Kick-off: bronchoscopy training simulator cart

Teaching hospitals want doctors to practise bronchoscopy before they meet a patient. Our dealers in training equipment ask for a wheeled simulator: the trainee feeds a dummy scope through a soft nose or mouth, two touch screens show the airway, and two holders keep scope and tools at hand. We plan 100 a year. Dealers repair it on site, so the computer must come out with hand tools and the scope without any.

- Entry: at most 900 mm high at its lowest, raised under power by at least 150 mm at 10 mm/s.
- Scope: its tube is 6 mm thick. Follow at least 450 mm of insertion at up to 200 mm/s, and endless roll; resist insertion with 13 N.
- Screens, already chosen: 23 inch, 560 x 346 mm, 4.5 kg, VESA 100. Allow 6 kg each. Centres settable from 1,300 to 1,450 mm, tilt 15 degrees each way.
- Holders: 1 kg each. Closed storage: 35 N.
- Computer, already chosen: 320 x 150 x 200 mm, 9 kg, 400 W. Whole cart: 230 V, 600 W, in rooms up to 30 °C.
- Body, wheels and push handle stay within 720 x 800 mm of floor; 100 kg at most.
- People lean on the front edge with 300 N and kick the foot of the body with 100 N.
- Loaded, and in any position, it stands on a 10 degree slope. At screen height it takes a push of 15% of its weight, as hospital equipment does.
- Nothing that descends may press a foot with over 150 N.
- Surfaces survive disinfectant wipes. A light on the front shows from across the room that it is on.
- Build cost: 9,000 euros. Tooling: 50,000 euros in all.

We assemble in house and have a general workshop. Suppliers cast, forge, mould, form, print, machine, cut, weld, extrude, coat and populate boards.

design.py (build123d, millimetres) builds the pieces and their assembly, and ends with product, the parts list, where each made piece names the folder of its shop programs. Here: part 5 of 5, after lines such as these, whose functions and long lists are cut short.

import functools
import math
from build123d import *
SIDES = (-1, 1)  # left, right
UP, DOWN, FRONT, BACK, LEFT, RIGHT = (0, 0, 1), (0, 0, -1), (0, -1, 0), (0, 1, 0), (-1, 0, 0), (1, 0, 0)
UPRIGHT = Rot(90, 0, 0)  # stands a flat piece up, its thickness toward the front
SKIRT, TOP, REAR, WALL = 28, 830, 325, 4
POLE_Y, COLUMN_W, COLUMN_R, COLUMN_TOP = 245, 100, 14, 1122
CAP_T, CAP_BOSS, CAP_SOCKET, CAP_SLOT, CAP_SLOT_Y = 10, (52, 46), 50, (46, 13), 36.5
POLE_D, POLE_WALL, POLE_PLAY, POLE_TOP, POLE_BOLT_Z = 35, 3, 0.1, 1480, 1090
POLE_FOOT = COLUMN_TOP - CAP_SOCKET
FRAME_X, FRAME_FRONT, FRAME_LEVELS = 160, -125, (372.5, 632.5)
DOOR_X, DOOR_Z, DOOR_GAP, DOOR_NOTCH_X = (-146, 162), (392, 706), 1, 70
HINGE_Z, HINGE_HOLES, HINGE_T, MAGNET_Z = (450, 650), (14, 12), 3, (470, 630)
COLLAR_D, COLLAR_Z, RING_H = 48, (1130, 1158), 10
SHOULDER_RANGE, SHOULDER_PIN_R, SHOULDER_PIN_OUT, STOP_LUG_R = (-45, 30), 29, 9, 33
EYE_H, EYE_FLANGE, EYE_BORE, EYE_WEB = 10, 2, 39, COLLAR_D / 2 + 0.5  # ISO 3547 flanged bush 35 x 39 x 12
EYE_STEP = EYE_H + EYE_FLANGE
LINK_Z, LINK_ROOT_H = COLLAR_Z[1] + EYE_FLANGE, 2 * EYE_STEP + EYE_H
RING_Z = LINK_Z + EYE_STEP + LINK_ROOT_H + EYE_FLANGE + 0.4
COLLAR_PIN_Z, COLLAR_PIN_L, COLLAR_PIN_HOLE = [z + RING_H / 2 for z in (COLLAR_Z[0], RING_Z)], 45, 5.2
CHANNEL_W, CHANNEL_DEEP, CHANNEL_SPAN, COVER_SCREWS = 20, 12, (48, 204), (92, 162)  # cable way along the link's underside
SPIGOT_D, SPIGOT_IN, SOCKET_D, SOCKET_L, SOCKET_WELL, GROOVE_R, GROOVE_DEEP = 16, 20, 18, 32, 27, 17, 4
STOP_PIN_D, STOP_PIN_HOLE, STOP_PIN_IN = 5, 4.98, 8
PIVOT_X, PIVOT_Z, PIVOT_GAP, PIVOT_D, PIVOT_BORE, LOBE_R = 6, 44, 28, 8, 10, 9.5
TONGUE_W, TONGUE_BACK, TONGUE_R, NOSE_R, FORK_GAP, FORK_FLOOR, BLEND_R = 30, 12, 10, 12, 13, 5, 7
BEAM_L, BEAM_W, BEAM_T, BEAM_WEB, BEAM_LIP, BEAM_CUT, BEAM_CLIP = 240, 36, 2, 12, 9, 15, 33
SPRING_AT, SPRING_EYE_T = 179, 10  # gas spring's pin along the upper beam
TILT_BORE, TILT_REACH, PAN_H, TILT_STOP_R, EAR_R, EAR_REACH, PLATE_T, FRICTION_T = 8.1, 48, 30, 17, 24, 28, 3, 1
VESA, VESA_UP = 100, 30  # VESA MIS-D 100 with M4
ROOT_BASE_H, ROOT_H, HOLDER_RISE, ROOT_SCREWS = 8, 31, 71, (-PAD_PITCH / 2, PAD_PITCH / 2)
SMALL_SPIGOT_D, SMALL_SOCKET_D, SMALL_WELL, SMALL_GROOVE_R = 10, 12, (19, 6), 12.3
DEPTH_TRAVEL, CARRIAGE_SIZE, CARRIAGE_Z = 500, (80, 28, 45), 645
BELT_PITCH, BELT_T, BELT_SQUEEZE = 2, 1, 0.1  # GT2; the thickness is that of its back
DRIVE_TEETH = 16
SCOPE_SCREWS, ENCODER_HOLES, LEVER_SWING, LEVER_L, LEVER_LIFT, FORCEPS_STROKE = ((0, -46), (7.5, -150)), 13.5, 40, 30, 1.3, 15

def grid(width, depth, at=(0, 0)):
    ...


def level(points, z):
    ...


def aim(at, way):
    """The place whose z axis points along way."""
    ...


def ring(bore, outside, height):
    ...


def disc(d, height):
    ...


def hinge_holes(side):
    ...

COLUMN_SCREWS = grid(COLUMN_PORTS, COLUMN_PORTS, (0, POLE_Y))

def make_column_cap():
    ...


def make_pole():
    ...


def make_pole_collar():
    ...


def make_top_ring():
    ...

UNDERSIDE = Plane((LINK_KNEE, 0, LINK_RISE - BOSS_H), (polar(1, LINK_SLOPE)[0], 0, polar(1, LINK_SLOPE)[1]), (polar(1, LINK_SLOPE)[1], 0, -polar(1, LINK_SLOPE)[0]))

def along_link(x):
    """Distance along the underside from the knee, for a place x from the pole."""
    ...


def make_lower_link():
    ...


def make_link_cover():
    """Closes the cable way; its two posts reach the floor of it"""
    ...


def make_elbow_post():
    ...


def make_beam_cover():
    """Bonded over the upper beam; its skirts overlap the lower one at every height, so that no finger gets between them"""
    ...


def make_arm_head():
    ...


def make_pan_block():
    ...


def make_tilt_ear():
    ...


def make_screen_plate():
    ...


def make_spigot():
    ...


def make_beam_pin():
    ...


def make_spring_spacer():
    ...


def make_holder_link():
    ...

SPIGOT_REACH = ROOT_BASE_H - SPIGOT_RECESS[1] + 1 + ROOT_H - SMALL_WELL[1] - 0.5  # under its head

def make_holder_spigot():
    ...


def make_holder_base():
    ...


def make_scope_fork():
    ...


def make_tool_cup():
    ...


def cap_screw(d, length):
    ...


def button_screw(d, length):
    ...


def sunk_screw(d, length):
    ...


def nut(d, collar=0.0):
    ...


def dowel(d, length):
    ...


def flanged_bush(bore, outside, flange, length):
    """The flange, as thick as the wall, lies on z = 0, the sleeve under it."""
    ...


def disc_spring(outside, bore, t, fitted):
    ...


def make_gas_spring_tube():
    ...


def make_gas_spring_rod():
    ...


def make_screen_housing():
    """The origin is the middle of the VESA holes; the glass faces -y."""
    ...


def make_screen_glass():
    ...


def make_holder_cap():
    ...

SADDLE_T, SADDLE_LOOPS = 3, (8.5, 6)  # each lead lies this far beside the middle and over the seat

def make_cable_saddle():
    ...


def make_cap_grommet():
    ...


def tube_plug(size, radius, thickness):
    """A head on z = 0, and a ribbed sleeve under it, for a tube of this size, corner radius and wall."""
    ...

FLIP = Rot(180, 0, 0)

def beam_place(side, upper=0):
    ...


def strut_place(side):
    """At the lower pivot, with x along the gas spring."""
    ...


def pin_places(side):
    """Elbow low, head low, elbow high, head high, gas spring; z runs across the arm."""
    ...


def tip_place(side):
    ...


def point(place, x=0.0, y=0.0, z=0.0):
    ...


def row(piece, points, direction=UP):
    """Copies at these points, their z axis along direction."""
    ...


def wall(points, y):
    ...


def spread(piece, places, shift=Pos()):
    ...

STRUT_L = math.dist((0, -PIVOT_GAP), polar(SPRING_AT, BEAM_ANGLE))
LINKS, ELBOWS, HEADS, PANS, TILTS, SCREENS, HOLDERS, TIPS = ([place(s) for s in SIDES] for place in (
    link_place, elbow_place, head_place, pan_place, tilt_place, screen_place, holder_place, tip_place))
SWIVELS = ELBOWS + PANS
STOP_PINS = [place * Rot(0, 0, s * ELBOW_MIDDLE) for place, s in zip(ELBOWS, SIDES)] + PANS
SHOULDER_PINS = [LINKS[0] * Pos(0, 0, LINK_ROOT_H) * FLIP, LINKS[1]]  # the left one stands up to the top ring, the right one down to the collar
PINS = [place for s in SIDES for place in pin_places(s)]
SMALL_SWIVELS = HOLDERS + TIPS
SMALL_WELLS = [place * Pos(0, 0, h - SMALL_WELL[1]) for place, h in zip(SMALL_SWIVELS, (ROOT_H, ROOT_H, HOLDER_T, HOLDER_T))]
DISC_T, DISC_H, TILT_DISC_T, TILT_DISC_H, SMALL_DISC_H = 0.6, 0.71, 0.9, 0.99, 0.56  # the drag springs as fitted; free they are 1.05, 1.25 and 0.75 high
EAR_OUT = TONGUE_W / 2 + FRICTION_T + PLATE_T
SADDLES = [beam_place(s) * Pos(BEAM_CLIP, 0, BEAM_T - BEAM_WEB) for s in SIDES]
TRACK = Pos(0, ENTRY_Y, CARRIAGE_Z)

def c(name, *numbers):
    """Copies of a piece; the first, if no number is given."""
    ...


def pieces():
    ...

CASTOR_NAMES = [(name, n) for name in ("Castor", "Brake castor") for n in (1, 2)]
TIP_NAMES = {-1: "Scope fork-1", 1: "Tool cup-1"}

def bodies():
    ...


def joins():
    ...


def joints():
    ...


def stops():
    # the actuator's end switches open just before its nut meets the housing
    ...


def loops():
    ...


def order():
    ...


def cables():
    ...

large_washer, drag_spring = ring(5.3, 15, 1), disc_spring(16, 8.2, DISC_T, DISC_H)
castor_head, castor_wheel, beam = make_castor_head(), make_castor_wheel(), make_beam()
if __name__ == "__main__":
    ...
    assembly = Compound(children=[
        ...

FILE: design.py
        *row(sunk_screw(5, 20), wall(hinge_holes(-1), REAR + HINGE_T), BACK),  # Hinge screw
        *row(sunk_screw(5, 12), wall(hinge_holes(1), REAR + HINGE_T), BACK),  # Door screw
        *row(nut(5), wall(hinge_holes(1), REAR - WALL), FRONT),  # Door nut
        *row(disc(8, 5), [(DOOR_X[1] - 9, REAR, z) for z in MAGNET_Z], FRONT),  # Door magnet
        *spread(make_holder_base(), HOLDERS, Pos(0, 0, -1 - ROOT_BASE_H)),  # Holder base
        *row(sunk_screw(5, 25), [(s * FRAME_X, POLE_Y + y, TOP + ROOT_BASE_H) for s in SIDES for y in ROOT_SCREWS]),  # Root screw
        *spread(make_holder_link(), HOLDERS),  # Holder link
        TIPS[0] * Pos(0, 0, -1) * make_scope_fork(),  # Scope fork-1
        TIPS[1] * Pos(0, 0, -1) * make_tool_cup(),  # Tool cup-1
        *spread(make_holder_spigot(), SMALL_WELLS, Pos(0, 0, -0.5 - SPIGOT_REACH - 1)),  # Holder spigot
        *spread(dowel(STOP_PIN_D, 12), SMALL_SWIVELS, Pos(SMALL_GROOVE_R, 0, -1 - STOP_PIN_IN)),  # Holder stop pin
        *spread(flanged_bush(SMALL_SPIGOT_D, SMALL_SOCKET_D, 18, 7), [place * FLIP for place in SMALL_SWIVELS] + SMALL_WELLS),  # Holder bush
        *spread(large_washer, SMALL_WELLS, Pos(0, 0, 1)),  # Holder washer
        *spread(disc_spring(10, 5.2, 0.5, SMALL_DISC_H), SMALL_WELLS, Pos(0, 0, 2)),  # Holder spring
        *spread(button_screw(5, 10), SMALL_WELLS, Pos(0, 0, 2 + SMALL_DISC_H)),  # Holder screw
        *spread(make_holder_cap(), SMALL_WELLS, Pos(0, 0, SMALL_WELL[1])),  # Holder cap
        Pos(0, POLE_Y, COLUMN_TOP) * make_column_cap(),  # Column cap-1
        Pos(0, POLE_Y + CAP_SLOT_Y, COLUMN_TOP) * make_cap_grommet(),  # Cap grommet-1
        *row(sunk_screw(8, 25), level(COLUMN_SCREWS, COLUMN_TOP)),  # Cap screw
        Pos(0, POLE_Y, POLE_FOOT) * make_pole(),  # Pole-1
        aim((-CAP_BOSS[0] / 2, POLE_Y, POLE_BOLT_Z), LEFT) * cap_screw(6, 60),  # Pole bolt-1
        aim((CAP_BOSS[0] / 2, POLE_Y, POLE_BOLT_Z), RIGHT) * nut(6, 1.8),  # Pole nut-1
        Pos(0, POLE_Y, POLE_TOP) * tube_plug(POLE_D, POLE_D / 2, POLE_WALL),  # Pole plug-1
        Pos(0, POLE_Y, COLLAR_Z[0]) * make_pole_collar(),  # Pole collar-1
        Pos(0, POLE_Y, RING_Z) * make_top_ring(),  # Top ring-1
        *row(dowel(STOP_PIN_D, COLLAR_PIN_L), [(-COLLAR_PIN_L / 2, POLE_Y, z) for z in COLLAR_PIN_Z], RIGHT),  # Collar pin
        *spread(make_lower_link(), LINKS),  # Lower link
        *spread(dowel(STOP_PIN_D, 40), SHOULDER_PINS, Pos(SHOULDER_PIN_R, 0, -SHOULDER_PIN_OUT)),  # Shoulder stop pin
        *spread(flanged_bush(POLE_D + POLE_PLAY, EYE_BORE, 47, EYE_STEP), [place * end for place in LINKS for end in (FLIP, Pos(0, 0, LINK_ROOT_H))]),  # Shoulder bush
        *spread(make_link_cover(), LINKS, UNDERSIDE.location),  # Link cover
        *spread(sunk_screw(3, 16), [place * UNDERSIDE.location * Pos(along_link(x), 0, 0) for place in LINKS for x in COVER_SCREWS]),  # Link cover screw
        *spread(flanged_bush(SPIGOT_D, SOCKET_D, 24, 12), [place * end for end in (Pos(), Pos(0, 0, -SOCKET_L) * FLIP) for place in SWIVELS]),  # Swivel bush
        *spread(make_spigot(), SWIVELS, Pos(0, 0, 1 + SPIGOT_IN) * FLIP),  # Spigot
        *spread(dowel(STOP_PIN_D, 12), STOP_PINS, Pos(GROOVE_R, 0, -3)),  # Stop pin
        *spread(ring(8.4, 24, 2), SWIVELS, Pos(0, 0, -SOCKET_L - 3)),  # Swivel washer
        *spread(drag_spring, SWIVELS, Pos(0, 0, -SOCKET_L - 3) * FLIP),  # Swivel spring
        *spread(button_screw(8, 16), SWIVELS, Pos(0, 0, -SOCKET_L - 3 - DISC_H) * FLIP),  # Swivel screw
        *spread(make_elbow_post(), ELBOWS),  # Elbow post
        *spread(beam, [beam_place(s) for s in SIDES] + [beam_place(s, 1) * FLIP for s in SIDES]),  # Beam
        *spread(make_beam_cover(), [beam_place(s, 1) * FLIP for s in SIDES]),  # Beam cover
        *spread(make_cable_saddle(), SADDLES),  # Cable saddle
        *spread(button_screw(4, 10), SADDLES, Pos(0, 0, -BEAM_T) * FLIP),  # Saddle screw
        *spread(nut(4), SADDLES, Pos(0, 0, SADDLE_T)),  # Saddle nut
        *spread(flanged_bush(PIVOT_D, PIVOT_BORE, 15, 7.5), [pin * end * Pos(0, 0, TONGUE_W / 2) for s in SIDES for pin in pin_places(s)[:4] for end in (Pos(), FLIP)]),  # Pivot bush
        *spread(make_beam_pin(), PINS, Pos(0, 0, BEAM_W / 2 + 2) * FLIP),  # Beam pin
        *spread(drag_spring, PINS, FLIP * Pos(0, 0, BEAM_W / 2)),  # Pivot spring
        *spread(large_washer, PINS, FLIP * Pos(0, 0, BEAM_W / 2 + DISC_H)),  # Pin washer
        *spread(button_screw(5, 10), PINS, FLIP * Pos(0, 0, BEAM_W / 2 + DISC_H + 1)),  # Pin screw
        *spread(make_spring_spacer(), [pin_places(s)[4] * end for s in SIDES for end in (Pos(), FLIP)], Pos(0, 0, SPRING_EYE_T / 2 + 0.1)),  # Spring spacer
        *spread(make_gas_spring_rod(), [strut_place(s) for s in SIDES]),  # Gas spring rod
        *spread(make_gas_spring_tube(), [strut_place(s) for s in SIDES], Pos(STRUT_L, 0, 0) * Rot(0, 0, 180)),  # Gas spring tube
        *spread(make_arm_head(), HEADS),  # Arm head
        *spread(make_pan_block(), PANS),  # Pan block
        *row(dowel(STOP_PIN_D, 40), [point(place, -20, TILT_STOP_R, 0) for place in TILTS], RIGHT),  # Tilt stop pin
        *row(ring(8.4, 26, FRICTION_T), [point(place, x) for place in TILTS for x in (-TONGUE_W / 2 - FRICTION_T, TONGUE_W / 2)], RIGHT),  # Friction washer
        *spread(make_tilt_ear(), [place * Pos(x, 0, 0) for place in TILTS for x in (-EAR_OUT, EAR_OUT - PLATE_T)], Plane((0, 0, 0), FRONT, RIGHT).location),  # Tilt ear
        *spread(make_screen_plate(), SCREENS, Pos(0, PLATE_T, 0) * UPRIGHT),  # Screen plate
        *row(cap_screw(8, 50), [point(place, -EAR_OUT) for place in TILTS], LEFT),  # Tilt bolt
        *row(disc_spring(16, 8.2, TILT_DISC_T, TILT_DISC_H), [point(place, EAR_OUT) for place in TILTS], RIGHT),  # Tilt spring
        *row(nut(8, 2.4), [point(place, EAR_OUT + TILT_DISC_H) for place in TILTS], RIGHT),  # Tilt nut
        *spread(make_screen_housing(), SCREENS),  # Screen housing
        *spread(make_screen_glass(), SCREENS),  # Screen glass
        *row(cap_screw(4, 10), [point(place, x, PLATE_T, z) for place in SCREENS for x, z in grid(VESA, VESA)], BACK),  # Screen screw
    ])

    product = {
        "name": "Bronchoscopy training simulator cart",
        "yearly": 100,
        "pieces": pieces(),
        "bodies": bodies(),
        "joins": joins(),
        "joints": joints(),
        "stops": stops(),
        "loops": loops(),
        "couples": [
            {"follows": "feedback motor", "drive": "scope depth", "ratio": -360 / (DRIVE_TEETH * BELT_PITCH), "between": ["Drive pulley-1", "Belt clamp-1"], "belt": "Belt-1"},
            {"follows": "idler", "drive": "feedback motor", "ratio": DRIVE_TEETH / 20, "between": ["Idler wheel-1", "Drive pulley-1"], "belt": "Belt-1"},
        ],
        "rolls": {"along": list(BACK), "wheels": [[f"wheel {k}", f"{name} wheel-{n}"] for k, (name, n) in enumerate(CASTOR_NAMES, 1)]},
        "drives": [
            {"joint": "lift", "by": ["Actuator housing-1", "Actuator rod-1"], "rated": 1000, "peak": 1000, "speed": 10, "brake": True},  # its self-locking screw is the brake
            {"joint": "scope depth", "by": ["Feedback motor-1", "Motor shaft-1"], "rated": 18, "peak": 18, "speed": 200, "brake": False},
        ],
        "tools": [{"on": "Collet-1", "at": list(point(TRACK, z=CARRIAGE_SIZE[2])), "payload_kg": 0.2}]
        + [{"on": TIP_NAMES[s], "at": list(point(tip_place(s), 55)), "payload_kg": 1} for s in SIDES],
        "carries": [{"on": ["Storage tray-1"], "newtons": 35}, {"on": list(TIP_NAMES.values()), "newtons": 20}, {"on": c("Screen housing", 1, 2), "newtons": 30}],
        # Mains, 230 V 2.6 A (115 V 5.2 A): inlet with filter, switch and fuse -> computer (400 W) and 24 V supply (8.8 A). Base plate and rear wall each have an earth stud on bare metal;
        #   toothed washers bond the other walls. The computer's power button, USB and network sockets are led to the service panel.
        # 24 V, supply -> lift board, each branch behind a self-resetting fuse: two screens (1.3 A, fuse 1.85 A each), two exhaust fans (0.26 A, 0.5 A), lift loop (2.1 A, 2.5 A), and the
        #   actuator (3 A at 1000 N, 1.3 A under the body, fuse 3 A) through two 10 A reversing relays, which only the hold-to-run rocker closes; at rest they short the motor.
        # 24 V, lift board -> four-core lift loop -> tracker board: light strip (0.3 A, fuse 0.5 A) on a MOSFET; and through both stop buttons in series, each of which so cuts both drives:
        #   the rocker (fuse 0.2 A), whose down line runs through the three switching edges in series, and the feedback motor (limited to 1.7 A) on a 3.6 A bridge.
        #   At stop, switch-off or watchdog a relay drops and shorts that motor, so that the carriage sinks at 0.07 m/s; parked, it hangs on its magnet.
        # 5 V 0.5 A, converter on the tracker board, whose controller reports by the USB lift loop: motor encoder (scope depth), light gate (depth zero), roll sensor (by ribbon),
        #   angle sensor (thumb lever), tool sensor (advance in the channel) and suction button by the scope's six-core lead, and the forceps' sensor (jaws) by its own lead.
        # On each board only sockets of one pin-out share a series and a pin count, so no lead fits where it would do harm.
        # The switching edges' leads, the stop buttons' and those of fans and actuator have two cores each.
        # Each screen has one lead for 24 V and one for both video and touch
        "cables": cables(),
        "order": order(),
        "show": [
            {"light": True, "seconds": 0.4},
            {"move": {"lift": 160, "left holder root": 55, "right holder root": -55, "left holder tip": 40, "right holder tip": -40}, "seconds": 1.6},
            {"move": {"left shoulder": -12, "right shoulder": 12, "left elbow": -8, "right elbow": 8, "left pan": 40, "right pan": -40}, "seconds": 1.2},
            {"move": {"left screen lift": -35, "right screen lift": -35, "left tilt": -12, "right tilt": -12}, "seconds": 1.1},
            {"move": {"scope depth": -420, "scope roll": 180, "thumb lever": 35, "forceps": FORCEPS_STROKE}, "seconds": 1.1},
            {"move": {"scope depth": 0, "scope roll": 0, "thumb lever": 0, "forceps": 0, "lift": 0}, "seconds": 1.2},
        ],
        "spec": {"grams": 79000, "volts": 230, "watts": 600, "mates": [["Screen plate-1", "VESA 100"], ["Screen plate-2", "VESA 100"]]},
    }
